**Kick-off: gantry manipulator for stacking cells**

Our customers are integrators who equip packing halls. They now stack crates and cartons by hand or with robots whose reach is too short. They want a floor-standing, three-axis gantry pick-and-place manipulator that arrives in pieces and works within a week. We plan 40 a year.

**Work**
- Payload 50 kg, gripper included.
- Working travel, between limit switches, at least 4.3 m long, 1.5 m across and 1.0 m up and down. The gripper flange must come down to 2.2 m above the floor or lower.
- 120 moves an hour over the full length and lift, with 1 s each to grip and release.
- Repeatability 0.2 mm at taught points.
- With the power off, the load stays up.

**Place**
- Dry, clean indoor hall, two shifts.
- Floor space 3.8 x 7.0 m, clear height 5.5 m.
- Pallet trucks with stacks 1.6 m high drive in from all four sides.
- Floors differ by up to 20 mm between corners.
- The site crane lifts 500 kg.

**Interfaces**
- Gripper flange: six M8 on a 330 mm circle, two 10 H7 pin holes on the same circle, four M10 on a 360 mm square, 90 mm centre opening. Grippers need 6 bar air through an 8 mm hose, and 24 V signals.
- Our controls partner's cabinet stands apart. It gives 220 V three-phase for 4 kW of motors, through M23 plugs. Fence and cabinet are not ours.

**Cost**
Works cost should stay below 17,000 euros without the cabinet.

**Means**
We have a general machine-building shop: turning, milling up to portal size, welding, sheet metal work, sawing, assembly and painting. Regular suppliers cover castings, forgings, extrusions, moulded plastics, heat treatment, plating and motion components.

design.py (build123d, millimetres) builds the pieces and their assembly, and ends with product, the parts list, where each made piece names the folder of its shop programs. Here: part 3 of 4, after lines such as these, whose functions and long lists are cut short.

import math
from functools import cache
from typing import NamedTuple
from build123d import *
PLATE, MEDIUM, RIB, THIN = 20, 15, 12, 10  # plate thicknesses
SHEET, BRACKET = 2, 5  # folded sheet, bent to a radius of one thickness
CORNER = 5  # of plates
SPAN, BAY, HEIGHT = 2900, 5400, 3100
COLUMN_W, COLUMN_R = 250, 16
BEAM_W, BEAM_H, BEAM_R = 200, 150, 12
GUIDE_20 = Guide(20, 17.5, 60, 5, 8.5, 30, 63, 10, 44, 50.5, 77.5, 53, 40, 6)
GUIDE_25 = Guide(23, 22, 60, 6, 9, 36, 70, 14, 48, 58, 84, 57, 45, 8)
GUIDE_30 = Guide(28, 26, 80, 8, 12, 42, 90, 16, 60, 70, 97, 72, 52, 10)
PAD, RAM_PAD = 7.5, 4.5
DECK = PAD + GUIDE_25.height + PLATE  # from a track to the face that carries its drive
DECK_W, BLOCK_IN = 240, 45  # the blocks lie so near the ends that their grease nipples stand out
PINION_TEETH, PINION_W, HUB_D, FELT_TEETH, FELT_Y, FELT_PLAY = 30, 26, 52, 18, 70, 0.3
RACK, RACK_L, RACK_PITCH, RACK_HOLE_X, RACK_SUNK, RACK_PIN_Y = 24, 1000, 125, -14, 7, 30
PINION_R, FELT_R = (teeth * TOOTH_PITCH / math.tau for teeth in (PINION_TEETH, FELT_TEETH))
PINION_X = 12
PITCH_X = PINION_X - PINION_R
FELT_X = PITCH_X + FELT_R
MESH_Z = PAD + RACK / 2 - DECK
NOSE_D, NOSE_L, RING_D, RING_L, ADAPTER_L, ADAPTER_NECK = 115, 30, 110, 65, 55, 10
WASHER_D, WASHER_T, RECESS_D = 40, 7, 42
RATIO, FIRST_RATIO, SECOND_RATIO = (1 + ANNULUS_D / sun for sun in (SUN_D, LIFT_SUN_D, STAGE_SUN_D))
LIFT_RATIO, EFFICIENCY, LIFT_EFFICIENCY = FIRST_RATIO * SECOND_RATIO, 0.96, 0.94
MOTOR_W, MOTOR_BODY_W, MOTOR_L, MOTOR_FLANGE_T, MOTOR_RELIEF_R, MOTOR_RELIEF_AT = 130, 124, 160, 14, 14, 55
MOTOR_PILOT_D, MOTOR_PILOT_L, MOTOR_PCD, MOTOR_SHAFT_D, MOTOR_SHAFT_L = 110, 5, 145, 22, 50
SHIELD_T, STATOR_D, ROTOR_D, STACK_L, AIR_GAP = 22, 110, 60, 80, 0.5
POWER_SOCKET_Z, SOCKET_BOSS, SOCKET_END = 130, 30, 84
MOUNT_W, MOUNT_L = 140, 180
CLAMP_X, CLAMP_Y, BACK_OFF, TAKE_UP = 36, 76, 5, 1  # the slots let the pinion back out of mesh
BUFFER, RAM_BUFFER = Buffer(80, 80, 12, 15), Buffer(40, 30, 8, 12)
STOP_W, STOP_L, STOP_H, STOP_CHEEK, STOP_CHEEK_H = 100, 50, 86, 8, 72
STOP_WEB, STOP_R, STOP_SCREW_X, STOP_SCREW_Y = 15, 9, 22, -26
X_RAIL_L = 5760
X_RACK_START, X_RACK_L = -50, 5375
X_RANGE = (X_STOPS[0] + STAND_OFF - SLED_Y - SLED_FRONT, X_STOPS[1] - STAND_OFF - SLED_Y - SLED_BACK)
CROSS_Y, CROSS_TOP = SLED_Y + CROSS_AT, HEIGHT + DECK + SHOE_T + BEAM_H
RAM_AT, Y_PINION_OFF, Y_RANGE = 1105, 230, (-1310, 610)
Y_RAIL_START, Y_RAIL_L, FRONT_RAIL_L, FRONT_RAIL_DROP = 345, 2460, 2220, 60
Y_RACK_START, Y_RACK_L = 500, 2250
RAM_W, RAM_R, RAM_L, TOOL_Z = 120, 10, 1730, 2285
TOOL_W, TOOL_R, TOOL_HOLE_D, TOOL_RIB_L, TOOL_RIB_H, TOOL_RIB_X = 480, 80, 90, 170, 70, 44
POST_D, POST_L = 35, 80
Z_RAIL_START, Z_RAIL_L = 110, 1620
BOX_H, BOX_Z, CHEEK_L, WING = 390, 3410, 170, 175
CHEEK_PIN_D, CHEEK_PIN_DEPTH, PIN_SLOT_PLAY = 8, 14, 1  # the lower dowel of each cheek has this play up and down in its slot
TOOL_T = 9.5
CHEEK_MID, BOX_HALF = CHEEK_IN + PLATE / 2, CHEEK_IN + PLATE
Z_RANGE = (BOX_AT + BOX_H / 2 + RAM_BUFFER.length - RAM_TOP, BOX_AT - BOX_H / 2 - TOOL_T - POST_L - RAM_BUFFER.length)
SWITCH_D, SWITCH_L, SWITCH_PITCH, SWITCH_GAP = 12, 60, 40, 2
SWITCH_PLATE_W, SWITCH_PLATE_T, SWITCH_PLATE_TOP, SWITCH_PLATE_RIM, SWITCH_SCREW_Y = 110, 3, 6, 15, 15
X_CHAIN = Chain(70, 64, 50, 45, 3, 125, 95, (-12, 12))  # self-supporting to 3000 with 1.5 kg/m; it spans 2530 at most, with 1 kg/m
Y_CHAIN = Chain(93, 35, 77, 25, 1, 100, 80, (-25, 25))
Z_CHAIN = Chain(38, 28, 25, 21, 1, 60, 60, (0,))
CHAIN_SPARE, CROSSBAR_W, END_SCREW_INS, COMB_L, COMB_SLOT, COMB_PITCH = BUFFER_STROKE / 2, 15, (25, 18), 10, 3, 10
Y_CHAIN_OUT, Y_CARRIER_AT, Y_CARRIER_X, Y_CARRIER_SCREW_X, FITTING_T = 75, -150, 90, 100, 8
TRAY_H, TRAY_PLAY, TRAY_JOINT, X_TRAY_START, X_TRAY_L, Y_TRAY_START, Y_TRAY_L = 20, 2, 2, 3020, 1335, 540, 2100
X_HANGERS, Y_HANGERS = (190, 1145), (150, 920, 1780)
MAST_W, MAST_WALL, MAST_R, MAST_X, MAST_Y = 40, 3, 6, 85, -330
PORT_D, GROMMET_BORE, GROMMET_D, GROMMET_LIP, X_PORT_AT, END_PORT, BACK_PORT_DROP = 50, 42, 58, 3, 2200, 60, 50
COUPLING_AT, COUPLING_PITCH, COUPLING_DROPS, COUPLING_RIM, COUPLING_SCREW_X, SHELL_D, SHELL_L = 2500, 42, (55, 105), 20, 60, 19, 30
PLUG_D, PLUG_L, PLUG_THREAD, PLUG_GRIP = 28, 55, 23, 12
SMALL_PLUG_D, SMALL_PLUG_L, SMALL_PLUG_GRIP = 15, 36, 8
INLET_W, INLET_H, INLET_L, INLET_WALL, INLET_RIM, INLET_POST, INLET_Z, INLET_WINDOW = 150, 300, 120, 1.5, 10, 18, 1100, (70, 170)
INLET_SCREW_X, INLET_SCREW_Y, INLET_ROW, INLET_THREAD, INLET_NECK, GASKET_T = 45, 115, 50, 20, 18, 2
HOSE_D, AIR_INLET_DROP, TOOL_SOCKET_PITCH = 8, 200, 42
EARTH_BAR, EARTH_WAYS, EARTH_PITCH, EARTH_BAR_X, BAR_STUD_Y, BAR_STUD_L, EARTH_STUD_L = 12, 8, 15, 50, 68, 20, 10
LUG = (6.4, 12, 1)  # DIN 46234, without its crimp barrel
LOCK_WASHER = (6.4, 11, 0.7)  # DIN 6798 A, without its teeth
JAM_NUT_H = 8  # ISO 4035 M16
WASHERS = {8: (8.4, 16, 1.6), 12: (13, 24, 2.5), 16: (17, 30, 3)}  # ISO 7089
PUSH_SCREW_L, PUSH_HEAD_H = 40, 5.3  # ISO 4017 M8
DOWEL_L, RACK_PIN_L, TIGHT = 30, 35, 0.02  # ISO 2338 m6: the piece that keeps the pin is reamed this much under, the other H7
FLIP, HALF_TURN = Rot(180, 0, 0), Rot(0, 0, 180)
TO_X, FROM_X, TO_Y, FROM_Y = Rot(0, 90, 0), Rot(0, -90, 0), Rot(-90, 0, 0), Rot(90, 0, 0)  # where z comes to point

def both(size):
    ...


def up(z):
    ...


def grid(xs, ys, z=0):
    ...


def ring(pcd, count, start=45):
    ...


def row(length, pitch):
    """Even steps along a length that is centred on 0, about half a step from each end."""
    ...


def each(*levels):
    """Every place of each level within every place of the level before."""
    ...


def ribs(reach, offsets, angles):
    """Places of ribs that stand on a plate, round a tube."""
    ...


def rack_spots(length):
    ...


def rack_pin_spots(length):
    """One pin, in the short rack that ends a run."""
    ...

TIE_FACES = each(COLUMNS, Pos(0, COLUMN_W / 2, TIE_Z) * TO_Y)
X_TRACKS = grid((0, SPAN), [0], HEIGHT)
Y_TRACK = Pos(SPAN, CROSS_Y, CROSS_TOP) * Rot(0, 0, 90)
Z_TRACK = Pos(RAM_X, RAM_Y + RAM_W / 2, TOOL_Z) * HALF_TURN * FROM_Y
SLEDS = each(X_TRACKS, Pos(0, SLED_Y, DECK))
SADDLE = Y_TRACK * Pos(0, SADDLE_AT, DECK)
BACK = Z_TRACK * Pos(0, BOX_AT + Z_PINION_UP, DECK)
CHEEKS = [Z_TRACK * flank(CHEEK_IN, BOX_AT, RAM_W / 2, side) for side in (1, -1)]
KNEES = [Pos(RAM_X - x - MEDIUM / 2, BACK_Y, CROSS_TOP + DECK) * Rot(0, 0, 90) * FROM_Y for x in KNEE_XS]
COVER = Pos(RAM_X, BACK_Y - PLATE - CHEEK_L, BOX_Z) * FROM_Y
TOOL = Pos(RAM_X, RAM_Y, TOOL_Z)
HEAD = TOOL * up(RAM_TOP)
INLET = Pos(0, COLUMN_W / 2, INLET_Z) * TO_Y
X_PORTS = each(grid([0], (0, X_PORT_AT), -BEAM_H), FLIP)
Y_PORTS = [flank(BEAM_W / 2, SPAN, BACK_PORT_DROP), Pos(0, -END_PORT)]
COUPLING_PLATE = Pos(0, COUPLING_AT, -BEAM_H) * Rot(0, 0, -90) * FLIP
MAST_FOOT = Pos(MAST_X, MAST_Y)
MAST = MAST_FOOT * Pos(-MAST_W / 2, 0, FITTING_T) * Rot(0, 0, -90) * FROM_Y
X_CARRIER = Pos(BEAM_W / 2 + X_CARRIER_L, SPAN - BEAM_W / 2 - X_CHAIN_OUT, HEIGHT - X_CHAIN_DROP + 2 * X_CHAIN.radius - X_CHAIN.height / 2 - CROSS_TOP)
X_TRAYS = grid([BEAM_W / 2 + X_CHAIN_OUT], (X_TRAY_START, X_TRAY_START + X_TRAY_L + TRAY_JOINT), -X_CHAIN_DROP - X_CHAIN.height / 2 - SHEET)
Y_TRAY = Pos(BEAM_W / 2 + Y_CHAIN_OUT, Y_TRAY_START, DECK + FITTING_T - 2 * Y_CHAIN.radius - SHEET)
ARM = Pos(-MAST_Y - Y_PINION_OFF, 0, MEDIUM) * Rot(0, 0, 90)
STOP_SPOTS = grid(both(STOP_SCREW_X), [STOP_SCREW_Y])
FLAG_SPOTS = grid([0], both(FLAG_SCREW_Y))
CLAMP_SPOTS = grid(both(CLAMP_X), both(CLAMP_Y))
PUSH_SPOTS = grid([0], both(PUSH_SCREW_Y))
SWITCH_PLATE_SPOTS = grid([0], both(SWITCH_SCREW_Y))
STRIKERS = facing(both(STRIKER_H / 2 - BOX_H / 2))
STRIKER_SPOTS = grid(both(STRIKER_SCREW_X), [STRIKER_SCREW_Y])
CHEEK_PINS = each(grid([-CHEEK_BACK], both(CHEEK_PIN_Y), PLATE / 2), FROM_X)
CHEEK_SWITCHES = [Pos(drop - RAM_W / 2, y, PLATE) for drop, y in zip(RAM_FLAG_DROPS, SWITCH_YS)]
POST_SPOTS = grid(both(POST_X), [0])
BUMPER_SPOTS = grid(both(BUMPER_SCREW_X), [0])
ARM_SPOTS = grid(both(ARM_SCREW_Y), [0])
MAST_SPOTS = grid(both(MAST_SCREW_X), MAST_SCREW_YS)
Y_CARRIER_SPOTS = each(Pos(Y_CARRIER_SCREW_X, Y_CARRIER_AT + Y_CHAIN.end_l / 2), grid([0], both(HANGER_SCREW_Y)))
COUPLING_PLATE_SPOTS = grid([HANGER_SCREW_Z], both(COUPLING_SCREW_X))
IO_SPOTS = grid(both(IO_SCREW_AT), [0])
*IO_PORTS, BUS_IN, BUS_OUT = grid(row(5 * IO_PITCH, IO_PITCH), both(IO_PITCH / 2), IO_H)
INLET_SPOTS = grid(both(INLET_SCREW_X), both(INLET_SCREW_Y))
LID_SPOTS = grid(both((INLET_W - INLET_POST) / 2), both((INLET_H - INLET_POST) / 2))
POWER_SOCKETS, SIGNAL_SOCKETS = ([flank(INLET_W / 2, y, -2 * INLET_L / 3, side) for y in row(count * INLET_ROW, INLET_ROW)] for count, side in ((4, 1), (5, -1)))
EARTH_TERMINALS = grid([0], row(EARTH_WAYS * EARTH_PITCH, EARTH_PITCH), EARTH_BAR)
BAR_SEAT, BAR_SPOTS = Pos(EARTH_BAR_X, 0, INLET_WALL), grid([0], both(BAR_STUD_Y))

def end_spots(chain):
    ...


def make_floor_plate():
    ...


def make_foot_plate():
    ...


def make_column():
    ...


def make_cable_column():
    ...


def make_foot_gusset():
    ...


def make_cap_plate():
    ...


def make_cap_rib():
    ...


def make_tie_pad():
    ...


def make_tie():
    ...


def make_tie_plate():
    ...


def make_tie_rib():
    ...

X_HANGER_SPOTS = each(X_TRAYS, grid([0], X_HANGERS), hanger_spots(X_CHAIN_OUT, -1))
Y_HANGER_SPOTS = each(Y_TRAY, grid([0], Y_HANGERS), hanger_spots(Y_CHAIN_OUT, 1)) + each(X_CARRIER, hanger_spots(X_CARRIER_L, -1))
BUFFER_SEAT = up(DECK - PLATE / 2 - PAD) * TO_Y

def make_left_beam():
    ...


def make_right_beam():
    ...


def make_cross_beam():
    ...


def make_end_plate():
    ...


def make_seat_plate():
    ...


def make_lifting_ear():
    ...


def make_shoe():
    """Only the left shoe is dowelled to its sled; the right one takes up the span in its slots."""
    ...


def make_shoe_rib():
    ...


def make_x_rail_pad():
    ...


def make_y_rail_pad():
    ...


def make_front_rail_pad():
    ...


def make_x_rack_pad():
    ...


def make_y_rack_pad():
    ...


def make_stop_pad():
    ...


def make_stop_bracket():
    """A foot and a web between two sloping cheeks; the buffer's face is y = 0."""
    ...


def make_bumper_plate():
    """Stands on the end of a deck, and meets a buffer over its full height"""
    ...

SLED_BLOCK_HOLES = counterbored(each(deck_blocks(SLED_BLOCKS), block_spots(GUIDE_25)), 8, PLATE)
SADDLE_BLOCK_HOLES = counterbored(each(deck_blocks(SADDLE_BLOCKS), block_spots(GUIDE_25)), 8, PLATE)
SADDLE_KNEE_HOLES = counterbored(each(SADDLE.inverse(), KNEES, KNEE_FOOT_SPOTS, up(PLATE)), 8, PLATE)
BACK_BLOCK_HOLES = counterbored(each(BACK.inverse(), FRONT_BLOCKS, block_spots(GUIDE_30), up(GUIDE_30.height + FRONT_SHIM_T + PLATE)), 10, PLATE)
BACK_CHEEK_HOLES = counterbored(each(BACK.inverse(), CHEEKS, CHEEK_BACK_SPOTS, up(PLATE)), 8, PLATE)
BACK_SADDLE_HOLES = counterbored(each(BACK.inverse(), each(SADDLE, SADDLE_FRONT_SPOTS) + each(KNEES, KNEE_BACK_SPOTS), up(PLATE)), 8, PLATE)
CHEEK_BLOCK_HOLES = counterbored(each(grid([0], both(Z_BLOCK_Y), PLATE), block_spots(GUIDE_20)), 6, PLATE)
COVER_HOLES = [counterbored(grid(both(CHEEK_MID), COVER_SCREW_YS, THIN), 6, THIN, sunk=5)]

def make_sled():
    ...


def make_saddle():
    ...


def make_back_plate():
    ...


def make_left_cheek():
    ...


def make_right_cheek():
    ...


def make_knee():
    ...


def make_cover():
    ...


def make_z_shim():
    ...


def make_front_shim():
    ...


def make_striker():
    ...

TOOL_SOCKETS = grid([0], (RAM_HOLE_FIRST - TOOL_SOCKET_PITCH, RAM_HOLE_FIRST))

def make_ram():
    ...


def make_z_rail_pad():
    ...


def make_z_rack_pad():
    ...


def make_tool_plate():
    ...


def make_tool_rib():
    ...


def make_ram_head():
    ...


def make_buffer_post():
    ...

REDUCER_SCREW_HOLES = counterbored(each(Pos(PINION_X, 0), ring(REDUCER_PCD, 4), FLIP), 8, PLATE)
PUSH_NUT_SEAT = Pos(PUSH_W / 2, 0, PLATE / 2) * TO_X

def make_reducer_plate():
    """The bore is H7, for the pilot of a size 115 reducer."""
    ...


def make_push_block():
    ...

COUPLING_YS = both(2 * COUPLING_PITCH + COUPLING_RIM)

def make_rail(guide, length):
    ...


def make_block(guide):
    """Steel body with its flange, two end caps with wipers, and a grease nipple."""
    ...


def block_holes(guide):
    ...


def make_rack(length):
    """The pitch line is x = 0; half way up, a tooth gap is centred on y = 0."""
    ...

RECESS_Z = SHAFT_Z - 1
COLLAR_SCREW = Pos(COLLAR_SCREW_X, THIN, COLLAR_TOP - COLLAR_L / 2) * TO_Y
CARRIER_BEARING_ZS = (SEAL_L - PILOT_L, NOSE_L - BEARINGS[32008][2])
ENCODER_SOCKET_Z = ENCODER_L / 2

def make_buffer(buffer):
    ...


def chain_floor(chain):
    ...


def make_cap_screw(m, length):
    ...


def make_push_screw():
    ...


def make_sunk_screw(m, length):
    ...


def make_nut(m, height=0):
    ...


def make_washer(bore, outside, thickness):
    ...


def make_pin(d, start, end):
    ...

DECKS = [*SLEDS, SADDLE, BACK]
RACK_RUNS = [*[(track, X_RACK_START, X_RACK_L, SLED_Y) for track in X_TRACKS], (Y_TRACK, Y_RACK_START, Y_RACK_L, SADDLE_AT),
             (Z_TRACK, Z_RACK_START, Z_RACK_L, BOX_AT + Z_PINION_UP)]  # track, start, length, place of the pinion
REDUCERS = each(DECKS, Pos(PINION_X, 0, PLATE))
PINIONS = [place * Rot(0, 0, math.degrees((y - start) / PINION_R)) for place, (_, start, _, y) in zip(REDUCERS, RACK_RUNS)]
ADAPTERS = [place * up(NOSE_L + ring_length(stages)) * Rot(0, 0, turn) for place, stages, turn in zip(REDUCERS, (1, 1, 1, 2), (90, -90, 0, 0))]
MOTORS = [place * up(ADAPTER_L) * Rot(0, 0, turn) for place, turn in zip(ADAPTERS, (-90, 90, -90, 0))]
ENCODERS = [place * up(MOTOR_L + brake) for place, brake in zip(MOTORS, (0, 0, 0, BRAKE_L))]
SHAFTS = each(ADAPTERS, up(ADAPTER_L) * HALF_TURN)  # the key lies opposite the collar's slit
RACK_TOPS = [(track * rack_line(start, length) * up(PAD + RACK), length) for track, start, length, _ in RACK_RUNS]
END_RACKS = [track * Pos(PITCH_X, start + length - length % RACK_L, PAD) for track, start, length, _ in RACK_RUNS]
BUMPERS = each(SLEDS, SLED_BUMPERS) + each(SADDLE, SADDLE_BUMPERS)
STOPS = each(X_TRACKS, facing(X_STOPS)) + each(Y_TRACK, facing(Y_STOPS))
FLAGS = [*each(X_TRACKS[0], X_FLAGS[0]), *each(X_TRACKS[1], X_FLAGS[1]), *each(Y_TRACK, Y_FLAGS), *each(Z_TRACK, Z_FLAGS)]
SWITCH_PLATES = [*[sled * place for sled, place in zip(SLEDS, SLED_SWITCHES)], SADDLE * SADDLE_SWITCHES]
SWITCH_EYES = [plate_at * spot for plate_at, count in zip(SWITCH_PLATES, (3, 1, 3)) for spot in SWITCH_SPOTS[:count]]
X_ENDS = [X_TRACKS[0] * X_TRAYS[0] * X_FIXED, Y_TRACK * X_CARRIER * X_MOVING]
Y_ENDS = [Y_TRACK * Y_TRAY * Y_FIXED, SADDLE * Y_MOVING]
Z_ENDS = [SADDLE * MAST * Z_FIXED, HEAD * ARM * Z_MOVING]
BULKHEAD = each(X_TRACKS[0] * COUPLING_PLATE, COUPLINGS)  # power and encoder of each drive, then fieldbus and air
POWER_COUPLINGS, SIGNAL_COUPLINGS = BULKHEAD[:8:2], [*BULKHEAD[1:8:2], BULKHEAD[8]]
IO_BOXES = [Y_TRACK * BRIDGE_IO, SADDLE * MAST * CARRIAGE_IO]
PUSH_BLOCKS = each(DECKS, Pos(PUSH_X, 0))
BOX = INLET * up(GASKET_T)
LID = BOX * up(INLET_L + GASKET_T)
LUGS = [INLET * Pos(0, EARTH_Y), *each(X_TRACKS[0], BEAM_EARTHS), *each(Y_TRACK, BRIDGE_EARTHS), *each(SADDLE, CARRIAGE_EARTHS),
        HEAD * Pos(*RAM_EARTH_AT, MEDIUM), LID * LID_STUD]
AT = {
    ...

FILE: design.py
    "X block screw": each(SLEDS, SLED_BLOCK_HOLES.seats),
    "Y block screw": each(SADDLE, SADDLE_BLOCK_HOLES.seats),
    "Front block screw": each(BACK, BACK_BLOCK_HOLES.seats),
    "Z block screw": each(CHEEKS, CHEEK_BLOCK_HOLES.seats),
    "Rack": [track * Pos(PITCH_X, start + k * RACK_L, PAD) for track, start, length, _ in RACK_RUNS for k in range(length // RACK_L)],
    "End rack": [*END_RACKS[:2], END_RACKS[3]],
    "Y end rack": END_RACKS[2:3],
    "Rack screw": [place for top, length in RACK_TOPS for place in each(top, up(-RACK_SUNK), rack_spots(length))],
    "Rack dowel": [place for top, length in RACK_TOPS for place in each(top, up(-RACK_PIN_L), rack_pin_spots(length))],
    "Stop pad": each(STOPS, Pos(0, -STOP_L / 2)),
    "Stop bracket": each(STOPS, up(PAD)),
    "Stop screw": each(STOPS, up(PAD + STOP_WEB), STOP_SPOTS),
    "Buffer": each(STOPS, up(PAD) * BUFFER_SEAT),
    "Bumper plate": BUMPERS,
    "Bumper screw": each(BUMPERS, up(THIN), BUMPER_SPOTS),
    "Sled": SLEDS,
    "Saddle": [SADDLE],
    "Back plate": [BACK],
    "Knee": KNEES,
    "Left cheek": CHEEKS[:1],
    "Right cheek": CHEEKS[1:],
    "Cover": [COVER],
    "Striker": each(CHEEKS, up(PLATE), STRIKERS),
    "Knee screw": each(SADDLE, SADDLE_KNEE_HOLES.seats),
    "Back plate screw": each(BACK, BACK_SADDLE_HOLES.seats),
    "Cheek screw": each(BACK, BACK_CHEEK_HOLES.seats),
    "Cheek dowel": each(CHEEKS, CHEEK_PINS, up(-RIB)),
    "Cover screw": each(COVER, COVER_HOLES[0].seats),
    "Striker screw": each(CHEEKS, up(PLATE + MEDIUM), STRIKERS, STRIKER_SPOTS),
    "Ram": [Z_TRACK],
    "Tool plate": [TOOL],
    "Tool rib": each(TOOL, up(TOOL_T), ribs(RAM_W / 2, both(TOOL_RIB_X), range(0, 360, 90))),
    "Ram head": [HEAD],
    "Buffer post": each(TOOL, up(TOOL_T), POST_SPOTS),
    "Post screw": each(TOOL, POST_SPOTS, FLIP),
    "Ram buffer": each(TOOL, up(TOOL_T + POST_L), POST_SPOTS) + each(HEAD, POST_SPOTS, FLIP),
    "Reducer plate": DECKS,
    "Mount washer": each(DECKS, up(PLATE), CLAMP_SPOTS),
    "Mount screw": each(DECKS, up(PLATE + WASHERS[8][2]), CLAMP_SPOTS),
    "Push block": PUSH_BLOCKS,
    "Push block screw": each(PUSH_BLOCKS, up(PLATE), PUSH_SPOTS),
    "Push screw": each(DECKS, Pos(PINION_X + MOUNT_W / 2, 0, PLATE / 2) * TO_X * up(PUSH_SCREW_L)),
    "Push nut": each(PUSH_BLOCKS, PUSH_NUT_SEAT),
    "Reducer nose": REDUCERS,
    "Reducer screw": each(DECKS, REDUCER_SCREW_HOLES.seats),
    "Reducer ring": each(REDUCERS[:3], up(NOSE_L)),
    "Lift reducer ring": each(REDUCERS[3], up(NOSE_L)),
    "Reducer adapter": ADAPTERS,
    "Planet carrier": PINIONS[:3],
    "Lift planet carrier": PINIONS[3:],
    "Stage carrier": REDUCERS[3:],
    "Carrier bearing": each(REDUCERS, [up(z) for z in CARRIER_BEARING_ZS]),
    "Sun shaft": ADAPTERS[:3],
    "Lift sun shaft": ADAPTERS[3:],
    "Sun bearing": ADAPTERS,
    "Collar screw": each(ADAPTERS, COLLAR_SCREW),
    "Key": PINIONS,
    "Pinion": PINIONS,
    "Pinion washer": each(PINIONS, up(RECESS_Z) * FLIP),
    "Pinion screw": each(PINIONS, up(RECESS_Z - WASHER_T) * FLIP),
    "Felt axle": each(DECKS, Pos(FELT_X, FELT_Y)),
    "Felt pinion": [deck * Pos(FELT_X, FELT_Y, MESH_Z) * Rot(0, 0, math.degrees((y + FELT_Y - start) / FELT_R)) for deck, (_, start, _, y) in zip(DECKS, RACK_RUNS)],
    "Motor housing": MOTORS,
    "Stator": each(MOTORS, up(MOTOR_L / 2)),
    "Rotor": SHAFTS[:3],
    "Lift rotor": SHAFTS[3:],
    "Motor key": SHAFTS,
    "Motor front bearing": MOTORS,
    "Motor rear bearing": each(MOTORS, up(MOTOR_L - SHIELD_T)),
    "Brake": each(MOTORS[3], up(MOTOR_L)),
    "Encoder": ENCODERS,
    "Motor screw": each(MOTORS, up(MOTOR_FLANGE_T), ring(MOTOR_PCD, 4)),
    "Power plug": each(MOTORS, Pos(0, SOCKET_END, POWER_SOCKET_Z) * TO_Y),
    "Encoder plug": each(ENCODERS, Pos(0, SOCKET_END, ENCODER_SOCKET_Z) * TO_Y),
    "Flag": FLAGS,
    "Flag screw": each(FLAGS, up(THIN), FLAG_SPOTS),
    "Switch plate": SWITCH_PLATES,
    "Switch plate screw": each(SWITCH_PLATES, up(SWITCH_PLATE_T), SWITCH_PLATE_SPOTS),
    "Proximity switch": each(SWITCH_EYES, up(BEAM_W / 2 + THIN + SWITCH_GAP - DECK_W / 2))
    + each(CHEEKS[1], CHEEK_SWITCHES, up(RAM_W / 2 + THIN + SWITCH_GAP - BOX_HALF)),
    "Outer switch nut": each(SWITCH_EYES, up(SWITCH_PLATE_T)) + each(CHEEKS[1], CHEEK_SWITCHES),
    "Inner switch nut": each(SWITCH_EYES, FLIP),
    "IO box": IO_BOXES,
    "IO box screw": each(IO_BOXES, up(THIN), IO_SPOTS),
    "Bridge plug": each(IO_BOXES[0], [*IO_PORTS[:4], BUS_IN, BUS_OUT]),
    "Carriage plug": each(IO_BOXES[1], [*IO_PORTS[1:], BUS_IN]),
    "Bridge port cap": each(IO_BOXES[0], IO_PORTS[4:]),
    "Carriage port cap": each(IO_BOXES[1], [IO_PORTS[0], BUS_OUT]),
    "X tray": each(X_TRACKS[0], X_TRAYS),
    "Y tray": each(Y_TRACK, Y_TRAY),
    "X hanger": each(X_TRACKS[0], X_TRAYS, grid([0], X_HANGERS)),
    "Y hanger": each(Y_TRACK, Y_TRAY, grid([0], Y_HANGERS)),
    "X hanger screw": each(X_TRACKS[0], X_HANGER_SPOTS, up(BRACKET)),
    "Y hanger screw": each(Y_TRACK, Y_HANGER_SPOTS, up(BRACKET)),
    "X chain carrier": each(Y_TRACK, X_CARRIER),
    "Y chain carrier": [SADDLE],
    "Mast foot": each(SADDLE, MAST_FOOT),
    "Mast": each(SADDLE, MAST),
    "Carrier screw": each(SADDLE, up(FITTING_T), Y_CARRIER_SPOTS + each(MAST_FOOT, MAST_SPOTS)),
    "Cable arm": each(HEAD, ARM),
    "Arm screw": each(HEAD, ARM, up(BRACKET), ARM_SPOTS),
    "X chain end": X_ENDS,
    "Y chain end": Y_ENDS,
    "Z chain end": Z_ENDS,
    "X chain screw": each(X_ENDS, up(chain_floor(X_CHAIN)), end_spots(X_CHAIN)),
    "Y chain screw": each(Y_ENDS, up(chain_floor(Y_CHAIN)), end_spots(Y_CHAIN)),
    "Z chain screw": each(Z_ENDS, up(chain_floor(Z_CHAIN)), end_spots(Z_CHAIN)),
    "Chain nut": each(each(X_ENDS[0], end_spots(X_CHAIN)) + each(Y_ENDS[0], end_spots(Y_CHAIN)), up(-SHEET) * FLIP),
    "Frame grommet": [INLET, *each(X_TRACKS[0], X_PORTS)],

    "Bridge grommet": each(Y_TRACK, Y_PORTS),
    "Head grommet": each(HEAD, up(MEDIUM)),
    "Coupling plate": each(X_TRACKS[0], COUPLING_PLATE),
    "Coupling plate screw": each(X_TRACKS[0], COUPLING_PLATE, up(BRACKET), COUPLING_PLATE_SPOTS),
    "Power coupling": POWER_COUPLINGS,
    "Signal coupling": SIGNAL_COUPLINGS,
    "Coupling nut": each(BULKHEAD, up(-BRACKET) * FLIP),
    "Chain power plug": each(POWER_COUPLINGS, up(PLATE)),
    "Chain signal plug": each(SIGNAL_COUPLINGS, up(PLATE)),
    "Box gasket": [INLET],
    "Socket box": [BOX],
    "Socket box screw": each(BOX, up(INLET_WALL), INLET_SPOTS),
    "Lid gasket": each(BOX, up(INLET_L)),
    "Box lid": [LID],
    "Lid screw": each(LID, up(INLET_WALL), LID_SPOTS),
    "Earth bar": each(BOX, BAR_SEAT),
    "Earth bar nut": each(BOX, BAR_SEAT, up(EARTH_BAR), BAR_SPOTS),
    "Earth lug": LUGS,
    "Earth washer": each(LUGS, up(LUG[2])),
    "Earth screw": each(LUGS[:-1], up(LUG[2] + LOCK_WASHER[2])),
    "Earth nut": each(LUGS[-1], up(LUG[2] + LOCK_WASHER[2])),
    "Power socket": each(BOX, POWER_SOCKETS),
    "Signal socket": each(BOX, SIGNAL_SOCKETS),
    "Air coupling": [INLET * Pos(0, AIR_INLET_DROP), BULKHEAD[9], Z_TRACK * TOOL_SOCKETS[0]],
    "Socket nut": each(BOX, POWER_SOCKETS + SIGNAL_SOCKETS, up(-INLET_WALL) * FLIP),
    "Tool socket": each(Z_TRACK, TOOL_SOCKETS[1]),
}


def copies(*names):
    return [f"{name}-{k + 1}" for name in names for k in range(len(AT[name]))]


def share(k, count, *names):
    """Of each piece's copies, the k-th of so many equal shares."""
    return [copy for name in names for copy in copies(name)[k * len(AT[name]) // count:(k + 1) * len(AT[name]) // count]]


def lot(k, counts, name):
    """Of a piece's copies, the k-th of lots of these sizes."""
    return copies(name)[sum(counts[:k]):sum(counts[:k + 1])]


def point(place, x=0, y=0, z=0):
    return (place * Pos(x, y, z)).position


def way(place, x=0, y=0, z=1):
    return point(place, x, y, z) - place.position


def place_of(copy):
    name, number = copy.rsplit("-", 1)
    return AT[name][int(number) - 1]


# ---------------------------------------------------------------- cables
class Lead(NamedTuple):
    """A cable or hose, and its place between the separators of each chain: across (and up, in the X chain's tiers)."""
    d: float
    finish: str
    x_lane: tuple = ()
    y_lane: float = 0
    z_lane: float = 0

    @property
    def bend(self):
        return 3.3 * self.d


POWER, FEEDBACK = "orange rubber", "green rubber"
MOTOR_LEADS = [Lead(9, POWER, (-17, -15)), Lead(7, FEEDBACK, (-5, -15)), Lead(9, POWER, (-17, 0)), Lead(7, FEEDBACK, (-5, 0)),
               Lead(9, POWER, (16, 15), -11), Lead(7, FEEDBACK, (17, 0), -22), Lead(11, POWER, (-16, 15), 23), Lead(7, FEEDBACK, (6, 0), 11)]
BUS = Lead(7, "black rubber", (6, -15), -33, -2)
AIR = Lead(HOSE_D, "blue plastic", (0, 15), 0, 7.5)
EARTH = Lead(4, "yellow plastic", (17, -15), 34, -9.5)
SENSOR = Lead(4, "black rubber")
TRUNK_BEND, TRUNK_PCD, EARTH_PCD = 50, 27, 36
X, Y, Z = Vector(1, 0, 0), Vector(0, 1, 0), Vector(0, 0, 1)


def route(body, corners, radius):
    """Points and headings along straight runs that are joined by bends."""
    headings = [(b - a).normalized() for a, b in zip(corners, corners[1:])]
    points = [(corners[0], headings[0])]
    for corner, before, after in zip(corners[1:], headings, headings[1:]):
        back = radius * math.tan(math.radians(before.get_angle(after)) / 2)
        points += [(corner - before * back, before), (corner + after * back, after)]
    return [[body, *p] for p in points + [(corners[-1], headings[-1])]]


def beside(trunk, offset):
    """One cable of a bundle: it keeps its place in the bundle round every bend."""
    points, heading = [], trunk[0][2]
    for body, at, onward in trunk:
        mitre = (heading + onward).normalized()
        offset, heading = offset - mitre * (2 * offset.dot(mitre)), onward
        points.append([body, at + offset, onward])
    return points


CHAINS = {"X": (X_CHAIN, X_ENDS, "frame", "bridge", X_RANGE[1]), "Y": (Y_CHAIN, Y_ENDS, "bridge", "carriage", Y_RANGE[1]),
          "Z": (Z_CHAIN, Z_ENDS, "carriage", "ram", -Z_RANGE[0])}  # the last: the stroke that is left toward the bend


def through_chain(axis, x, z=0):
    """A lane of an energy chain, from the fixed end's comb to the moving end's."""
    chain, (fixed, moving), on, moves, stroke = CHAINS[axis]
    mouth = (fixed.inverse() * moving).position.Y
    far, middle, radius = mouth + stroke / 2 + CHAIN_SPARE, chain.height / 2 + chain.radius, chain.radius - z
    out, across = way(fixed, 0, 1, 0), way(fixed)
    return [*[[on, point(fixed, x, y, middle - radius), out] for y in (-chain.end_l, 0, far)],
            [on, point(fixed, x, far + radius, middle), across], [on, point(fixed, x, far, middle + radius), -out],
            *[[moves, point(fixed, x, y, middle + radius), -out] for y in (mouth, mouth - chain.end_l)]]


def into(plug, lead=40):
    """The last two corners of a cable that ends in this plug."""
    tail = SMALL_PLUG_L if plug.startswith(("Bridge", "Carriage")) else PLUG_L - PLUG_GRIP
    return [point(place_of(plug), z=tail + lead), point(place_of(plug), z=tail)]


def onto(lug, side, lead=20):
    """The last two corners of an earth wire that comes to its lug from that side."""
    edge = point(lug, z=EARTH.d / 2) + side * (LUG[1] / 2)
    return [edge + side * lead, edge]


def walk(start, *moves):
    """Corners from a start; each move gives the coordinates that change."""
    corners = [start]
    for move in moves:
        corners.append(Vector(*(move.get(name, old) for name, old in zip("xyz", corners[-1]))))
    return corners


def cable(lead, *stretches):
    """Joins stretches of points; where one starts at the end of the last, that point stands once."""
    points = [p for stretch in stretches for p in stretch]
    return {"d": lead.d, "finish": lead.finish, "through": points[:1] + [b for a, b in zip(points, points[1:]) if (b[1] - a[1]).length > 0.01]}


def frame_cables():
    """The fixed wiring, which never flexes: inside the socket box, and from it through the column and the left beam to the couplings."""
    port, axis_z = point(X_TRACKS[0] * X_PORTS[1], z=THIN), HEIGHT - BEAM_H / 2
    trunk = route("frame", walk(point(INLET, z=THIN), dict(y=0), dict(z=axis_z), dict(y=port.Y), dict(z=port.Z)), TRUNK_BEND)
    lanes = [beside(trunk, X * p.position.X + Z * p.position.Y) for p in ring(TRUNK_PCD, 8) + ring(HOSE_D, 2) + ring(EARTH_PCD, 1, 22.5)]
    sockets = [*[socket for pair in zip(AT["Power socket"], AT["Signal socket"]) for socket in pair], AT["Signal socket"][-1], AT["Air coupling"][0]]
    cables = []
    for lead, socket, lane, coupling in zip([*MOTOR_LEADS, BUS, AIR], sockets, lanes, BULKHEAD):
        pin, end = point(socket, z=-INLET_NECK), point(coupling, z=-INLET_NECK - SHELL_L * (lead is not AIR))
        if lead is AIR:
            lane = lane[2:]
            first = [*walk(pin, dict(x=lane[0][1].X, y=lane[0][1].Y)), lane[0][1]]
        else:
            first = [pin, point(socket, z=-INLET_NECK - lead.bend), lane[0][1] + Y * lead.bend, lane[0][1]]
        last = walk(lane[-1][1], dict(z=end.Z), dict(x=end.X, y=end.Y - TRUNK_BEND), dict(y=end.Y))
        cables.append(cable(lead, route("frame", first, lead.bend), lane, route("frame", last, lead.bend)))

    terminals = [[point(place), point(place, z=PLATE)] for place in each(AT["Earth bar"], EARTH_TERMINALS)]
    pins = [[point(socket, 6, 0, -INLET_NECK - PLATE), point(socket, 6, 0, -INLET_NECK)] for socket in AT["Power socket"]]
    to_column, to_lid, to_beam, lane = onto(LUGS[0], X), onto(LUGS[-1], Z), onto(LUGS[1], -Z), lanes[-1]
    ends = {0: pins[0], 1: pins[1], 4: pins[2], 7: pins[3], 5: [to_lid[0] - Y * TRUNK_BEND, *to_lid], 6: [to_column[0] + Y * 33, *to_column]}
    cables += [cable(EARTH, route("frame", terminals[k] + end, EARTH.bend)) for k, end in ends.items()]
    last = [*walk(lane[-1][1], dict(z=port.Z - MEDIUM), dict(x=COUPLING_YS[1] + THIN), dict(y=to_beam[0].Y)), *to_beam]
    return [*cables, cable(EARTH, route("frame", terminals[2] + [lane[0][1] + Y * 25, lane[0][1]], EARTH.bend), lane, route("frame", last, EARTH.bend))]


def to_bridge(lead, first):
    """From the first corners, out from under the left beam, and through the X chain."""
    lane = through_chain("X", *lead.x_lane)
    comb = lane[0][1]
    corners = [first[0], *walk(first[1], dict(x=comb.X, y=comb.Y - 260), dict(y=comb.Y - 60, z=comb.Z)), comb]
    return route("frame", corners, lead.bend) + lane


def to_carriage(lead, first):
    """From the first corners on the bridge, along the open tray behind the cross beam, and through the Y chain."""
    lane = through_chain("Y", lead.y_lane)
    comb, tray_x = lane[0][1], SPAN - Y_TRAY_START - Y_TRAY_L
    down = [dict(x=tray_x - 40), dict(x=tray_x + 50, z=comb.Z)] if first[-1].X > BEAM_W / 2 else [dict(z=comb.Z)]
    return route("bridge", [*first[:-1], *walk(first[-1], dict(y=comb.Y), *down), comb], lead.bend) + lane


def to_ram(lead, first, last):
    """From the first corners up the mast, to which it is tied, through the Z chain, and over the ram's head to the last corners."""
    lane = through_chain("Z", lead.z_lane)
    comb, tail = lane[0][1], lane[-1][1]
    top, over = comb.Z + AIR.bend + CORNER, last[0].Z
    return (route("carriage", [*first[:-1], *walk(first[-1], dict(z=top), dict(x=comb.X, y=comb.Y)), comb], lead.bend) + lane
            + route("ram", walk(tail, dict(z=over)) + last, lead.bend))


def down_ram(side, socket):
    end = point(Z_TRACK * socket, z=-INLET_NECK)
    return [*walk(point(HEAD, side * CORNER, 0, MEDIUM + 30), dict(z=end.Z + RAM_W), dict(x=end.X, z=end.Z)), end]


def moving_cables():
    """Ready-made chain cables, laid in from outside: each unplugs at the couplings under the left beam, and comes out by itself."""
    back_port, right_port = (point(Y_TRACK * port) for port in Y_PORTS)
    cables = []
    for k, lead in enumerate(MOTOR_LEADS):
        drive, second = divmod(k, 2)
        run = to_bridge(lead, into(f"Chain {('power', 'signal')[second]} plug-{drive + 1}")[::-1])
        start, last = run[-1][1], into(f"{('Power', 'Encoder')[second]} plug-{drive + 1}", 45 + 15 * second)
        if drive == 0:
            corners = walk(start, dict(y=start.Y - 60 + 15 * second), dict(x=last[0].X), dict(z=last[0].Z))
        elif drive == 1:
            aside = 12 * second - 6
            corners = walk(start, dict(y=start.Y - 40 - 12 * second), dict(x=back_port.X + aside, z=back_port.Z), dict(y=CROSS_Y + aside),
                           dict(x=right_port.X), dict(z=last[0].Z)) + last[:1]
        else:
            run += to_carriage(lead, [start])
            start = run[-1][1]
            corners = walk(start, dict(x=last[0].X), dict(z=last[0].Z)) if drive == 2 else walk(start, dict(x=start.X - 45), dict(z=last[0].Z)) + last[:1]
        cables.append(cable(lead, run, route(run[-1][0], corners + last[1:], lead.bend)))

    # The fieldbus enters each I/O box by BUS_IN, and leaves the bridge's by BUS_OUT
    run, last = to_bridge(BUS, into("Chain signal plug-5")[::-1]), into("Bridge plug-5")
    cables.append(cable(BUS, run, route("bridge", walk(run[-1][1], dict(y=run[-1][1].Y - 75), dict(x=last[0].X), dict(z=last[0].Z)) + last, BUS.bend)))
    run, last = to_carriage(BUS, into("Bridge plug-6")[::-1]), into("Carriage plug-8")[1]
    cables.append(cable(BUS, run, route("carriage", [*walk(run[-1][1], dict(x=run[-1][1].X - 30), dict(z=last.Z), dict(x=last.X)), last], BUS.bend)))

    # Air and signals for the tool
    def by_mast(x, y, z):
        return point(SADDLE * MAST_FOOT, x, y, z)

    run = to_bridge(AIR, [point(BULKHEAD[9], z=PLATE), point(BULKHEAD[9], z=100)])
    run += to_carriage(AIR, [run[-1][1]])
    foot = by_mast(14, MAST_W / 2 + THIN, 320)
    cables.append(cable(AIR, run, to_ram(AIR, [*walk(run[-1][1], dict(x=run[-1][1].X - 30), dict(z=foot.Z)), foot], down_ram(1, TOOL_SOCKETS[0]))))
    first, foot = into("Carriage plug-1", 30)[::-1], by_mast(MAST_W / 2 + CORNER, 0, 600)
    cables.append(cable(BUS, to_ram(BUS, [*first, first[1] + Z * TRUNK_BEND, foot], down_ram(-1, TOOL_SOCKETS[1]))))

    # Earth, from lug to lug across each axis
    run, last = to_bridge(EARTH, onto(LUGS[2], Y)[::-1]), onto(LUGS[3], Y, 45)
    cables.append(cable(EARTH, run, route("bridge", walk(run[-1][1], dict(y=run[-1][1].Y - 90)) + last, EARTH.bend)))
    run, last = to_carriage(EARTH, onto(LUGS[4], Y)[1:]), onto(LUGS[5], -X, 10)
    turn = walk(run[-1][1], dict(x=run[-1][1].X - PLATE), dict(y=run[-1][1].Y - 35), dict(x=last[0].X - MEDIUM))
    cables.append(cable(EARTH, run, route("carriage", turn + last, EARTH.bend)))
    first, last = onto(LUGS[6], X)[::-1], onto(LUGS[7], Y)
    cables.append(cable(EARTH, to_ram(EARTH, [*first, by_mast(0, MAST_W / 2 + CORNER, 25)], [last[0] + Y * TRUNK_BEND + Z * PLATE, *last])))
    return cables


def switch_cables():
    back_port, right_port = (point(Y_TRACK * port) for port in Y_PORTS)
    cables = []
    for k, (switch, plug) in enumerate(zip(AT["Proximity switch"], copies("Bridge plug")[:4] + copies("Carriage plug")[1:7])):
        tail, last = point(switch, z=SWITCH_L), into(plug, 18 + 5 * (k % 3))
        out = tail + way(switch) * 16
        if k < 3:
            corners = walk(out, dict(z=HEIGHT + DECK + 2 * PLATE), dict(x=5 * k - BEAM_W / 2, y=CROSS_Y - BEAM_W / 2 - PLATE, z=last[0].Z))
        elif k == 3:
            corners = walk(out, dict(z=HEIGHT + DECK + 2 * PLATE), dict(x=right_port.X + END_PORT, y=CROSS_Y - 2 * END_PORT, z=CROSS_TOP + 2 * PLATE),
                           dict(x=right_port.X - 14, y=CROSS_Y), dict(z=back_port.Z + 14), dict(x=back_port.X), dict(y=back_port.Y + PLATE),
                           dict(x=-30, z=last[0].Z), dict(y=CROSS_Y + PLATE))
        elif k < 7:  # round the outside of the Y chain
            corners = walk(tail + Y * (40 + 5 * k), dict(x=point(SADDLE, y=Y_CARRIER_AT).X - 30, z=CROSS_TOP + DECK), dict(z=last[0].Z))
        else:
            corners = walk(out, dict(y=last[0].Y, z=last[0].Z))
        cables.append(cable(SENSOR, route("bridge" if k < 4 else "carriage", [tail, *corners, *last], SENSOR.bend)))
    return cables


def chain_bands():
    bands = []
    for axis, (chain, *_) in CHAINS.items():
        band = Lead((chain.width - chain.inner_w) / 2, "black plastic")
        bands += [cable(band, through_chain(axis, x, z)[1:-1]) for x in both((chain.width - band.d) / 2) for z in row(chain.height, band.d)]
    return bands


# ---------------------------------------------------------------- what belongs together
DRIVES = ("X left", "X right", "Y", "Z")
AXES, HOSTS, RATIOS = ("X", "X", "Y", "Z"), ("bridge", "bridge", "carriage", "carriage"), (RATIO, RATIO, RATIO, LIFT_RATIO)
POSTS, BEAMS = copies("Cable column", "Column"), copies("Left beam", "Right beam")
ROTORS, SUNS, RINGS = copies("Rotor", "Lift rotor"), copies("Sun shaft", "Lift sun shaft"), copies("Reducer ring", "Lift reducer ring")
CARRIERS, LAST_RACKS = copies("Planet carrier", "Lift planet carrier"), ["End rack-1", "End rack-2", "Y end rack-1", "End rack-3"]
FLAG_LOTS, SWITCH_LOTS, EARTH_LOTS = (2, 1, 2, 2), (3, 1, 3, 3), (1, 2, 2, 2, 1)
DRIVE_CASE = ("Reducer plate", "Mount washer", "Mount screw", "Push block", "Push block screw", "Push screw", "Push nut", "Reducer nose", "Reducer screw",
              "Reducer adapter", "Carrier bearing", "Sun bearing", "Felt axle", "Motor housing", "Stator", "Motor front bearing", "Motor rear bearing",
              "Encoder", "Motor screw", "Power plug", "Encoder plug")

# Each tube, and what is MAG welded to it; the fillets have no beads
WELDMENTS = {
    **{post: share(k, 4, "Foot plate", "Cap plate", "Foot gusset", "Cap rib", "Tie pad") for k, post in enumerate(POSTS)},
    **{tie: share(k, 2, "Tie plate", "Tie rib") for k, tie in enumerate(copies("Tie"))},
    **{beam: share(k, 3, "End plate", "Stop pad") + share(k, 2, "Seat plate", "Lifting ear", "X rack pad", "X rail pad")
       for k, beam in enumerate(BEAMS)},
    "Cross beam-1": share(2, 3, "End plate", "Stop pad") + copies("Shoe", "Shoe rib", "Y rack pad", "Y rail pad", "Front rail pad"),
    "Ram-1": copies("Tool plate", "Ram head", "Tool rib", "Z rack pad", "Z rail pad"),
    **{tray: share(k, 2, "X hanger") for k, tray in enumerate(copies("X tray"))},
    "Y tray-1": copies("Y hanger"),
    "Mast-1": copies("Mast foot"),
}
RIBBED = {"Foot plate": "Foot gusset", "Cap plate": "Cap rib", "Tie plate": "Tie rib", "Seat plate": "Lifting ear", "Shoe": "Shoe rib", "Tool plate": "Tool rib"}
WELDED_UNDER = ("Foot plate", "Tie plate", "Seat plate", "Shoe", "Tool plate", "X hanger", "Y hanger", "Mast foot")
WELDS = [[copy, host, "weld"] for host, welded in WELDMENTS.items() for copy in welded]
WELDS += [[copy, base, "weld"] for name, ribs_name in RIBBED.items() for k, base in enumerate(copies(name)) for copy in share(k, len(AT[name]), ribs_name)]


def rack_run(k):
    return lot(k, [run[2] // RACK_L for run in RACK_RUNS], "Rack") + [LAST_RACKS[k]]


def rack_under(k, ahead=0):
    _, start, _, y = RACK_RUNS[k]
    return rack_run(k)[(y + ahead - start) // RACK_L]


def rack_screws(k):
    return lot(k, [len(rack_spots(length)) for _, length in RACK_TOPS], "Rack screw")


def doubled(counts):
    return [2 * count for count in counts]


# ---------------------------------------------------------------- order of assembly
def put(names, side, travel=80):
    return [{"put": names, "from": [round(v, 6) for v in side], "travel": travel}]


def fit(names, x=0, y=0, z=1, travel=60):
    """Steps that bring copies in along their own z, or the way given; those of one piece that come one way go together."""
    batches = {}
    for copy in names:
        batches.setdefault((copy.rsplit("-", 1)[0], *(round(v, 6) for v in way(place_of(copy), x, y, z))), []).append(copy)
    return [step for (_, *side), batch in batches.items() for step in put(batch, side, travel)]


def group(name, steps):
    return [{"group": name, "steps": steps}]


def welding(host):
    steps = put([host], Z)
    for copy in WELDMENTS[host]:
        name = copy.rsplit("-", 1)[0]
        steps += fit([copy], 1, 0, 0) if name in RIBBED.values() else fit([copy], z=-1 if name in WELDED_UNDER else 1)
    return steps


def rails_on(name, k=0, count=1):
    """Rails are clamped to their shoulders and screwed down; then a block runs on from each end."""
    steps = fit(share(k, count, f"{name} rail", f"{name} rail screw"))
    for block in share(k, count, f"{name} block"):
        steps += fit([block], 0, 1, 0, X_RAIL_L if name == "X" else Y_RAIL_L)
    return steps


def racks_on(k):
    """The short rack is pinned first; the others are set from it, against the shoulder."""
    last, *others = reversed(rack_run(k))
    steps = fit([last, f"Rack dowel-{k + 1}"]) + [step for rack in others for step in fit([rack])]
    return steps + fit(rack_screws(k) + lot(k, FLAG_LOTS, "Flag") + lot(k, doubled(FLAG_LOTS), "Flag screw"))


def drive_in(k):
    """A drive is built on the bench, lowered in with its pinion backed off, and pushed into mesh."""
    out, aside = way(DECKS[k]), way(DECKS[k], 1, 0, 0)
    motor = [*put([ROTORS[k], *share(k, 4, "Motor housing", "Stator", "Motor front bearing", "Motor rear bearing", "Encoder", "Brake")], out),
             *fit(share(k, 4, "Motor key"), 1, 0, 0)]
    bench = [*put([RINGS[k], SUNS[k], CARRIERS[k], *share(k, 4, "Reducer nose", "Reducer adapter", "Stage carrier", "Carrier bearing", "Sun bearing")], out),
             *fit(share(k, 4, "Key"), 1, 0, 0), *put(share(k, 4, "Reducer plate"), -out, 100), *fit(share(k, 4, "Reducer screw")),
             *put(share(k, 4, "Pinion"), -out), *fit(share(k, 4, "Pinion washer", "Pinion screw")), *put(share(k, 4, "Felt axle", "Felt pinion"), -out),
             *group(f"{DRIVES[k]} motor", motor), *put([f"@{DRIVES[k]} motor"], out),
             *fit(share(k, 4, "Motor screw")), *fit(share(k, 4, "Collar screw"), travel=100)]
    return [*group(f"{DRIVES[k]} drive", bench), {"put": [f"@{DRIVES[k]} drive"], "path": [aside * BACK_OFF, out * 100]},
            *fit(share(k, 4, "Push block", "Push block screw", "Push nut", "Push screw", "Mount washer", "Mount screw"), travel=45)]


def switches_in(k):
    return (fit(lot(k, (1, 1, 1, 0), "Switch plate") + lot(k, (2, 2, 2, 0), "Switch plate screw")) + fit(lot(k, SWITCH_LOTS, "Inner switch nut"), 1, 0, 0, 30)
            + fit(lot(k, SWITCH_LOTS, "Proximity switch") + lot(k, SWITCH_LOTS, "Outer switch nut")))


def welded_on(host, side, travel=80):
    return group(f"{host} welded", welding(host)) + put([f"@{host} welded"], side, travel)


def earths_on(k):
    """The lugs of the column, the left beam, the bridge, the carriage or the ram."""
    return fit([copy for name in ("Earth lug", "Earth washer", "Earth screw") for copy in lot(k, EARTH_LOTS, name)])


def chain_end_on(axis, k):
    return fit(share(k, 2, f"{axis} chain end", f"{axis} chain screw"))


def names_in(steps):
    return [name for step in steps for name in step.get("put") or names_in(step["steps"]) if not name.startswith("@")]


RUNWAY_STEPS = [*[step for tray in copies("X tray") for step in welded_on(tray, X, 120)], *fit(copies("X hanger screw")),
                *chain_end_on("X", 0), *fit(share(0, 2, "Chain nut")), *earths_on(1),
                *fit([*copies("Coupling plate", "Coupling plate screw", "Power coupling", "Signal coupling"), "Air coupling-2",
                      *copies("Coupling nut", "Chain power plug", "Chain signal plug")])]
CROSS_STEPS = [*welding("Cross beam-1"), *rails_on("Y"), *rails_on("Front"),
               *racks_on(2), *fit(share(2, 3, "Stop bracket", "Stop screw", "Buffer") + copies("Bridge grommet")), *earths_on(2),
               *fit(share(0, 2, "IO box", "IO box screw") + copies("Bridge plug", "Bridge port cap")),
               *welded_on("Y tray-1", Y), *put(copies("X chain carrier"), Y), *fit(copies("Y hanger screw")),
               *chain_end_on("X", 1), *chain_end_on("Y", 0), *fit(share(1, 2, "Chain nut"))]
BRIDGE_STEPS = fit(copies("Shoe dowel", "Shoe washer", "Shoe screw") + lot(0, (4, 2), "Bumper plate") + lot(0, (8, 4), "Bumper screw"))
SADDLE_STEPS = [*put(copies("Front shim"), -Z, 120), *fit(copies("Y block screw", "Front block screw") + share(2, 3, "Bumper plate", "Bumper screw")),
                *welded_on("Mast-1", Z), *fit(copies("Y chain carrier", "Carrier screw")), *chain_end_on("Y", 1), *chain_end_on("Z", 0), *earths_on(3),
                *fit(share(1, 2, "IO box", "IO box screw") + copies("Carriage plug", "Carriage port cap"))]
CARRIAGE_STEPS = [*put(["Back plate-1"], Z), *put(copies("Left cheek", "Right cheek"), -Y), *fit(copies("Cheek dowel", "Cheek screw")),
                  *put(["Saddle-1"], Y), *put(copies("Knee"), Y), *fit(copies("Back plate screw", "Knee screw"))]
RAM_STEPS = [*welding("Ram-1"), *fit(copies("Z rail", "Z rail screw")),
             *[{"put": [block], "path": [Z * (TOOL_Z + (TOOL_T + Z_RAIL_START) / 2 - point(place_of(block)).Z), way(place_of(block)) * TOOL_W]}
               for block in sorted(copies("Z block"), key=lambda name: -point(place_of(name)).Z)],
             *racks_on(3), *put(["Buffer post-1"], -X, TOOL_W), *put(["Buffer post-2"], X, TOOL_W),
             *fit(copies("Post screw", "Ram buffer", "Cable arm", "Arm screw", "Head grommet", "Tool socket") + ["Air coupling-3"]),
             *chain_end_on("Z", 1), *earths_on(4)]


def make_order():
    steps = fit(copies("Floor plate", "Levelling stud", "Stud jam nut"), travel=100) + put(copies("Levelling nut"), Z, 100) + put(copies("Levelling washer"), Z)
    for post in POSTS:
        steps += welded_on(post, Z)
    steps += fit(copies("Foot washer", "Foot nut"))
    for tie in copies("Tie"):
        steps += welded_on(tie, X, COLUMN_W)
    steps += [{"put": share(2 * k + half, 8, "Tie screw"), "path": [way(face) * 40, way(face, side, 0, 0)]}
              for k, face in enumerate(TIE_FACES) for half, side in enumerate(both(COLUMN_W))]
    for k, beam in enumerate(BEAMS):
        fitted = fit(share(k, 3, "Stop bracket", "Stop screw", "Buffer") + lot(k + 1, (1, 2, 0), "Frame grommet"))
        steps += group(f"{beam} fitted", welding(beam) + rails_on("X", k, 2) + racks_on(k) + fitted) + put([f"@{beam} fitted"], Z)
    steps += fit(copies("Seat washer", "Seat screw", "Sled", "X block screw")) + RUNWAY_STEPS
    steps += group("cross beam", CROSS_STEPS) + put(["@cross beam"], Z) + BRIDGE_STEPS
    steps += group("carriage box", CARRIAGE_STEPS) + put(["@carriage box"], Z, BOX_H) + SADDLE_STEPS
    # The ram hangs from a hoist until its drive, with the brake, is in mesh; before that drive is touched again, it is let down onto its buffers
    steps += group("fitted ram", RAM_STEPS) + put(["@fitted ram"], -Y, TOOL_W) + put(copies("Z shim"), -Y, CHEEK_L)
    steps += fit(copies("Z block screw", "Cover", "Cover screw", "Striker", "Striker screw"))
    for k in (3, 2, 1, 0):
        steps += drive_in(k) + switches_in(k)
    steps += fit([*copies("Power plug", "Encoder plug"), "Frame grommet-1", "Air coupling-1"]) + earths_on(0)
    steps += group("sockets", put(copies("Socket box", "Box gasket", "Earth bar"), Y) + fit(copies("Earth bar nut", "Power socket", "Signal socket"))
                   + [{"put": lot(k, (4, 5), "Socket nut"), "path": [side * PLATE, Y * INLET_L]} for k, side in enumerate((-X, X))])
    steps += put(["@sockets"], Y) + fit(copies("Socket box screw"))
    steps += group("lid", put(copies("Box lid", "Lid gasket"), Y) + fit([copies(name)[-1] for name in ("Earth lug", "Earth washer", "Earth nut")]))
    return steps + put(["@lid"], Y) + fit(copies("Lid screw"))


def make_bodies():
    def switches(*ks):
        return [name for k in ks for name in names_in(switches_in(k))]

    bodies = {
        "frame": copies("Floor plate"),
        "bridge": [name for name in names_in(CROSS_STEPS) if "block" not in name] + switches(0, 1) + share(0, 2, *DRIVE_CASE) + RINGS[:2]
        + names_in(BRIDGE_STEPS) + copies("Sled", "X block", "X block screw"),
        "carriage": names_in(CARRIAGE_STEPS + SADDLE_STEPS) + switches(2, 3) + share(1, 2, *DRIVE_CASE) + RINGS[2:]
        + copies("Y block", "Front block", "Z block", "Z shim", "Z block screw", "Cover", "Cover screw", "Striker", "Striker screw", "Brake"),
        "ram": [name for name in names_in(RAM_STEPS) if "block" not in name],
        "Z stage": copies("Stage carrier"),
    }
    for k, drive in enumerate(DRIVES):
        bodies[f"{drive} pinion"] = [CARRIERS[k], *share(k, 4, "Key", "Pinion", "Pinion washer", "Pinion screw")]
        bodies[f"{drive} rotor"] = [ROTORS[k], SUNS[k], *share(k, 4, "Collar screw", "Motor key")]
        bodies[f"{drive} felt"] = share(k, 4, "Felt pinion")
    return bodies


def placed(name, piece):
    return [place * piece for place in AT[name]]


ORANGE, ANODISED, ZINC, BLACK, DARK = "#ee6450 paint", "#a0a2a4 aluminium", "zinc steel", "blackened steel", "#2b2b2e paint"
STEEL, ALUMINIUM, SHEET_STEEL, WASHER_STEEL, STAINLESS = "mild steel S235", "aluminium 6061-T6", "steel DC01", "steel C45", "stainless steel 304"
MOTOR = "AC servo motor 130 frame 220 V 1000 W 3.18 N m 3000 rpm with absolute encoder (with 24 V 8 N m brake on the lift)"
REDUCER = "planetary reducer size 115, 5 arcmin, taper roller output bearings, 10:1 (20:1 on the lift)"
HELICAL_RACK = "helical rack module 2, right hand, 24 x 24, hardened and ground, quality 6"
LUBRICATOR = "felt lubricating pinion module 2, 18 teeth, left hand, on its axle"
ENCLOSURE = "sheet steel terminal box 300 x 150 x 120, IP65, punched to order, with lid, gaskets and earth bar"


def made(material, finish, *names, **words):
    return {name: {"folder": name.lower().replace(" ", "_"), "material": material, "finish": finish, **words} for name in names}


def standard(finish, sizes):
    return {name: {"bought": size, "finish": finish} for size, names in sizes.items() for name in names}


def bought(name, finish, grams, *threads, material="steel"):
    return {"bought": name, "finish": finish, "material": material, "grams": grams, "threads": [t for some in threads for t in some]}


def female(holes):
    return [{"male": False, "d": holes.d, "pitch": holes.pitch, "from": point(p), "to": point(p, z=-holes.depth)} for p in holes.places]


def male(d, pitch, start, end, place=Location()):
    return [{"male": True, "d": d, "pitch": pitch, "from": point(place, z=start), "to": point(place, z=end)}]


def guide_pieces(name, guide, size, length, rail_grams, block_grams):
    unit = f"linear ball guide HGW{size}CC, two blocks on a hardened and ground rail of {length}"
    return {f"{name} rail": bought(unit, "steel", round(rail_grams * length / 1000)), f"{name} block": bought(unit, "steel", block_grams, female(block_holes(guide)))}


def chain_piece(axis, stroke, grams):
    chain = CHAINS[axis][0]
    length = (stroke[1] - stroke[0]) / 2 + math.pi * chain.radius + 2 * CHAIN_SPARE
    unit = f"energy chain {chain.inner_h} x {chain.inner_w} inside, R{chain.radius}, {length:.0f} long, snap-open, with separators and strain relief combs"
    return {f"{axis} chain end": bought(unit, "black plastic", grams, material="PA6-GF30")}


if __name__ == "__main__":
    assembly = Compound(children=[
        *placed("Floor plate", make_floor_plate()),  # Floor plate
        *placed("Levelling stud", make_pin(16, -110, 0)),  # Levelling stud
        *placed("Stud jam nut", make_nut(16, JAM_NUT_H)),  # Stud jam nut
        *placed("Levelling nut", make_nut(16)),  # Levelling nut
        *placed("Levelling washer", make_washer(*WASHERS[16])),  # Levelling washer
        *placed("Foot washer", make_washer(*WASHERS[16])),  # Foot washer
        *placed("Foot nut", make_nut(16)),  # Foot nut
        *placed("Foot plate", make_foot_plate()),  # Foot plate
        *placed("Cable column", make_cable_column()),  # Cable column
        *placed("Column", make_column()),  # Column
        *placed("Foot gusset", make_foot_gusset()),  # Foot gusset
        *placed("Cap plate", make_cap_plate()),  # Cap plate
        *placed("Cap rib", make_cap_rib()),  # Cap rib
        *placed("Tie pad", make_tie_pad()),  # Tie pad
        *placed("Tie", make_tie()),  # Tie
        *placed("Tie plate", make_tie_plate()),  # Tie plate
        *placed("Tie rib", make_tie_rib()),  # Tie rib
        *placed("Tie screw", make_cap_screw(16, 30)),  # Tie screw
        *placed("Left beam", make_left_beam()),  # Left beam
        *placed("Right beam", make_right_beam()),  # Right beam
        *placed("Cross beam", make_cross_beam()),  # Cross beam
        *placed("End plate", make_end_plate()),  # End plate
        *placed("Seat plate", make_seat_plate()),  # Seat plate
        *placed("Lifting ear", make_lifting_ear()),  # Lifting ear
        *placed("Seat washer", make_washer(*WASHERS[16])),  # Seat washer
        *placed("Seat screw", make_cap_screw(16, 40)),  # Seat screw
        *placed("Shoe", make_shoe()),  # Shoe
        *placed("Shoe rib", make_shoe_rib()),  # Shoe rib
        *placed("Shoe washer", make_washer(*WASHERS[12])),  # Shoe washer
        *placed("Shoe screw", make_cap_screw(12, 30)),  # Shoe screw
        *placed("Shoe dowel", make_pin(10, 0, DOWEL_L)),  # Shoe dowel
        *placed("X rail pad", make_x_rail_pad()),  # X rail pad
        *placed("Y rail pad", make_y_rail_pad()),  # Y rail pad
        *placed("Front rail pad", make_front_rail_pad()),  # Front rail pad
        *placed("Z rail pad", make_z_rail_pad()),  # Z rail pad
        *placed("X rack pad", make_x_rack_pad()),  # X rack pad
        *placed("Y rack pad", make_y_rack_pad()),  # Y rack pad
        *placed("Z rack pad", make_z_rack_pad()),  # Z rack pad
        *placed("X rail", make_rail(GUIDE_25, X_RAIL_L)),  # X rail
        *placed("Y rail", make_rail(GUIDE_25, Y_RAIL_L)),  # Y rail
        *placed("Front rail", make_rail(GUIDE_30, FRONT_RAIL_L)),  # Front rail
        *placed("Z rail", make_rail(GUIDE_20, Z_RAIL_L)),  # Z rail
        *placed("X rail screw", make_cap_screw(6, 25)),  # X rail screw
        *placed("Y rail screw", make_cap_screw(6, 25)),  # Y rail screw
        *placed("Front rail screw", make_cap_screw(8, 30)),  # Front rail screw
        *placed("Z rail screw", make_cap_screw(5, 20)),  # Z rail screw
        *placed("X block", make_block(GUIDE_25)),  # X block
        *placed("Y block", make_block(GUIDE_25)),  # Y block
        *placed("Front block", make_block(GUIDE_30)),  # Front block
        *placed("Z block", make_block(GUIDE_20)),  # Z block
        *placed("Z shim", make_z_shim()),  # Z shim
        *placed("Front shim", make_front_shim()),  # Front shim
        *placed("X block screw", make_cap_screw(8, 20)),  # X block screw
        *placed("Y block screw", make_cap_screw(8, 20)),  # Y block screw
        *placed("Front block screw", make_cap_screw(10, 25)),  # Front block screw
        *placed("Z block screw", make_cap_screw(6, 20)),  # Z block screw
        *placed("Rack", make_rack(RACK_L)),  # Rack
        *placed("End rack", make_rack(X_RACK_L % RACK_L)),  # End rack
        *placed("Y end rack", make_rack(Y_RACK_L % RACK_L)),  # Y end rack
        *placed("Rack screw", make_cap_screw(6, 30)),  # Rack screw
        *placed("Rack dowel", make_pin(6, 0, RACK_PIN_L)),  # Rack dowel
        *placed("Stop pad", make_stop_pad()),  # Stop pad
        *placed("Stop bracket", make_stop_bracket()),  # Stop bracket
        *placed("Stop screw", make_cap_screw(12, 30)),  # Stop screw
        *placed("Buffer", make_buffer(BUFFER)),  # Buffer
        *placed("Bumper plate", make_bumper_plate()),  # Bumper plate
        *placed("Bumper screw", make_sunk_screw(6, 20)),  # Bumper screw
        *placed("Sled", make_sled()),  # Sled
        *placed("Saddle", make_saddle()),  # Saddle
        *placed("Back plate", make_back_plate()),  # Back plate
        *placed("Knee", make_knee()),  # Knee
        *placed("Left cheek", make_left_cheek()),  # Left cheek
        *placed("Right cheek", make_right_cheek()),  # Right cheek
        *placed("Cover", make_cover()),  # Cover
        *placed("Striker", make_striker()),  # Striker
        *placed("Knee screw", make_cap_screw(8, 25)),  # Knee screw
        *placed("Back plate screw", make_cap_screw(8, 25)),  # Back plate screw
        *placed("Cheek screw", make_cap_screw(8, 25)),  # Cheek screw
        *placed("Cheek dowel", make_pin(CHEEK_PIN_D, 0, DOWEL_L)),  # Cheek dowel
        *placed("Cover screw", make_cap_screw(6, 20)),  # Cover screw
        *placed("Striker screw", make_cap_screw(8, 30)),  # Striker screw
        *placed("Ram", make_ram()),  # Ram
        *placed("Tool plate", make_tool_plate()),  # Tool plate
        *placed("Tool rib", make_tool_rib()),  # Tool rib
        *placed("Ram head", make_ram_head()),  # Ram head
        *placed("Buffer post", make_buffer_post()),  # Buffer post
        *placed("Post screw", make_sunk_screw(8, 25)),  # Post screw
        *placed("Ram buffer", make_buffer(RAM_BUFFER)),  # Ram buffer
        *placed("Reducer plate", make_reducer_plate()),  # Reducer plate
        *placed("Mount washer", make_washer(*WASHERS[8])),  # Mount washer
        *placed("Mount screw", make_cap_screw(8, 40)),  # Mount screw
        *placed("Push block", make_push_block()),  # Push block
        *placed("Push block screw", make_cap_screw(6, 35)),  # Push block screw
        *placed("Push screw", make_push_screw()),  # Push screw
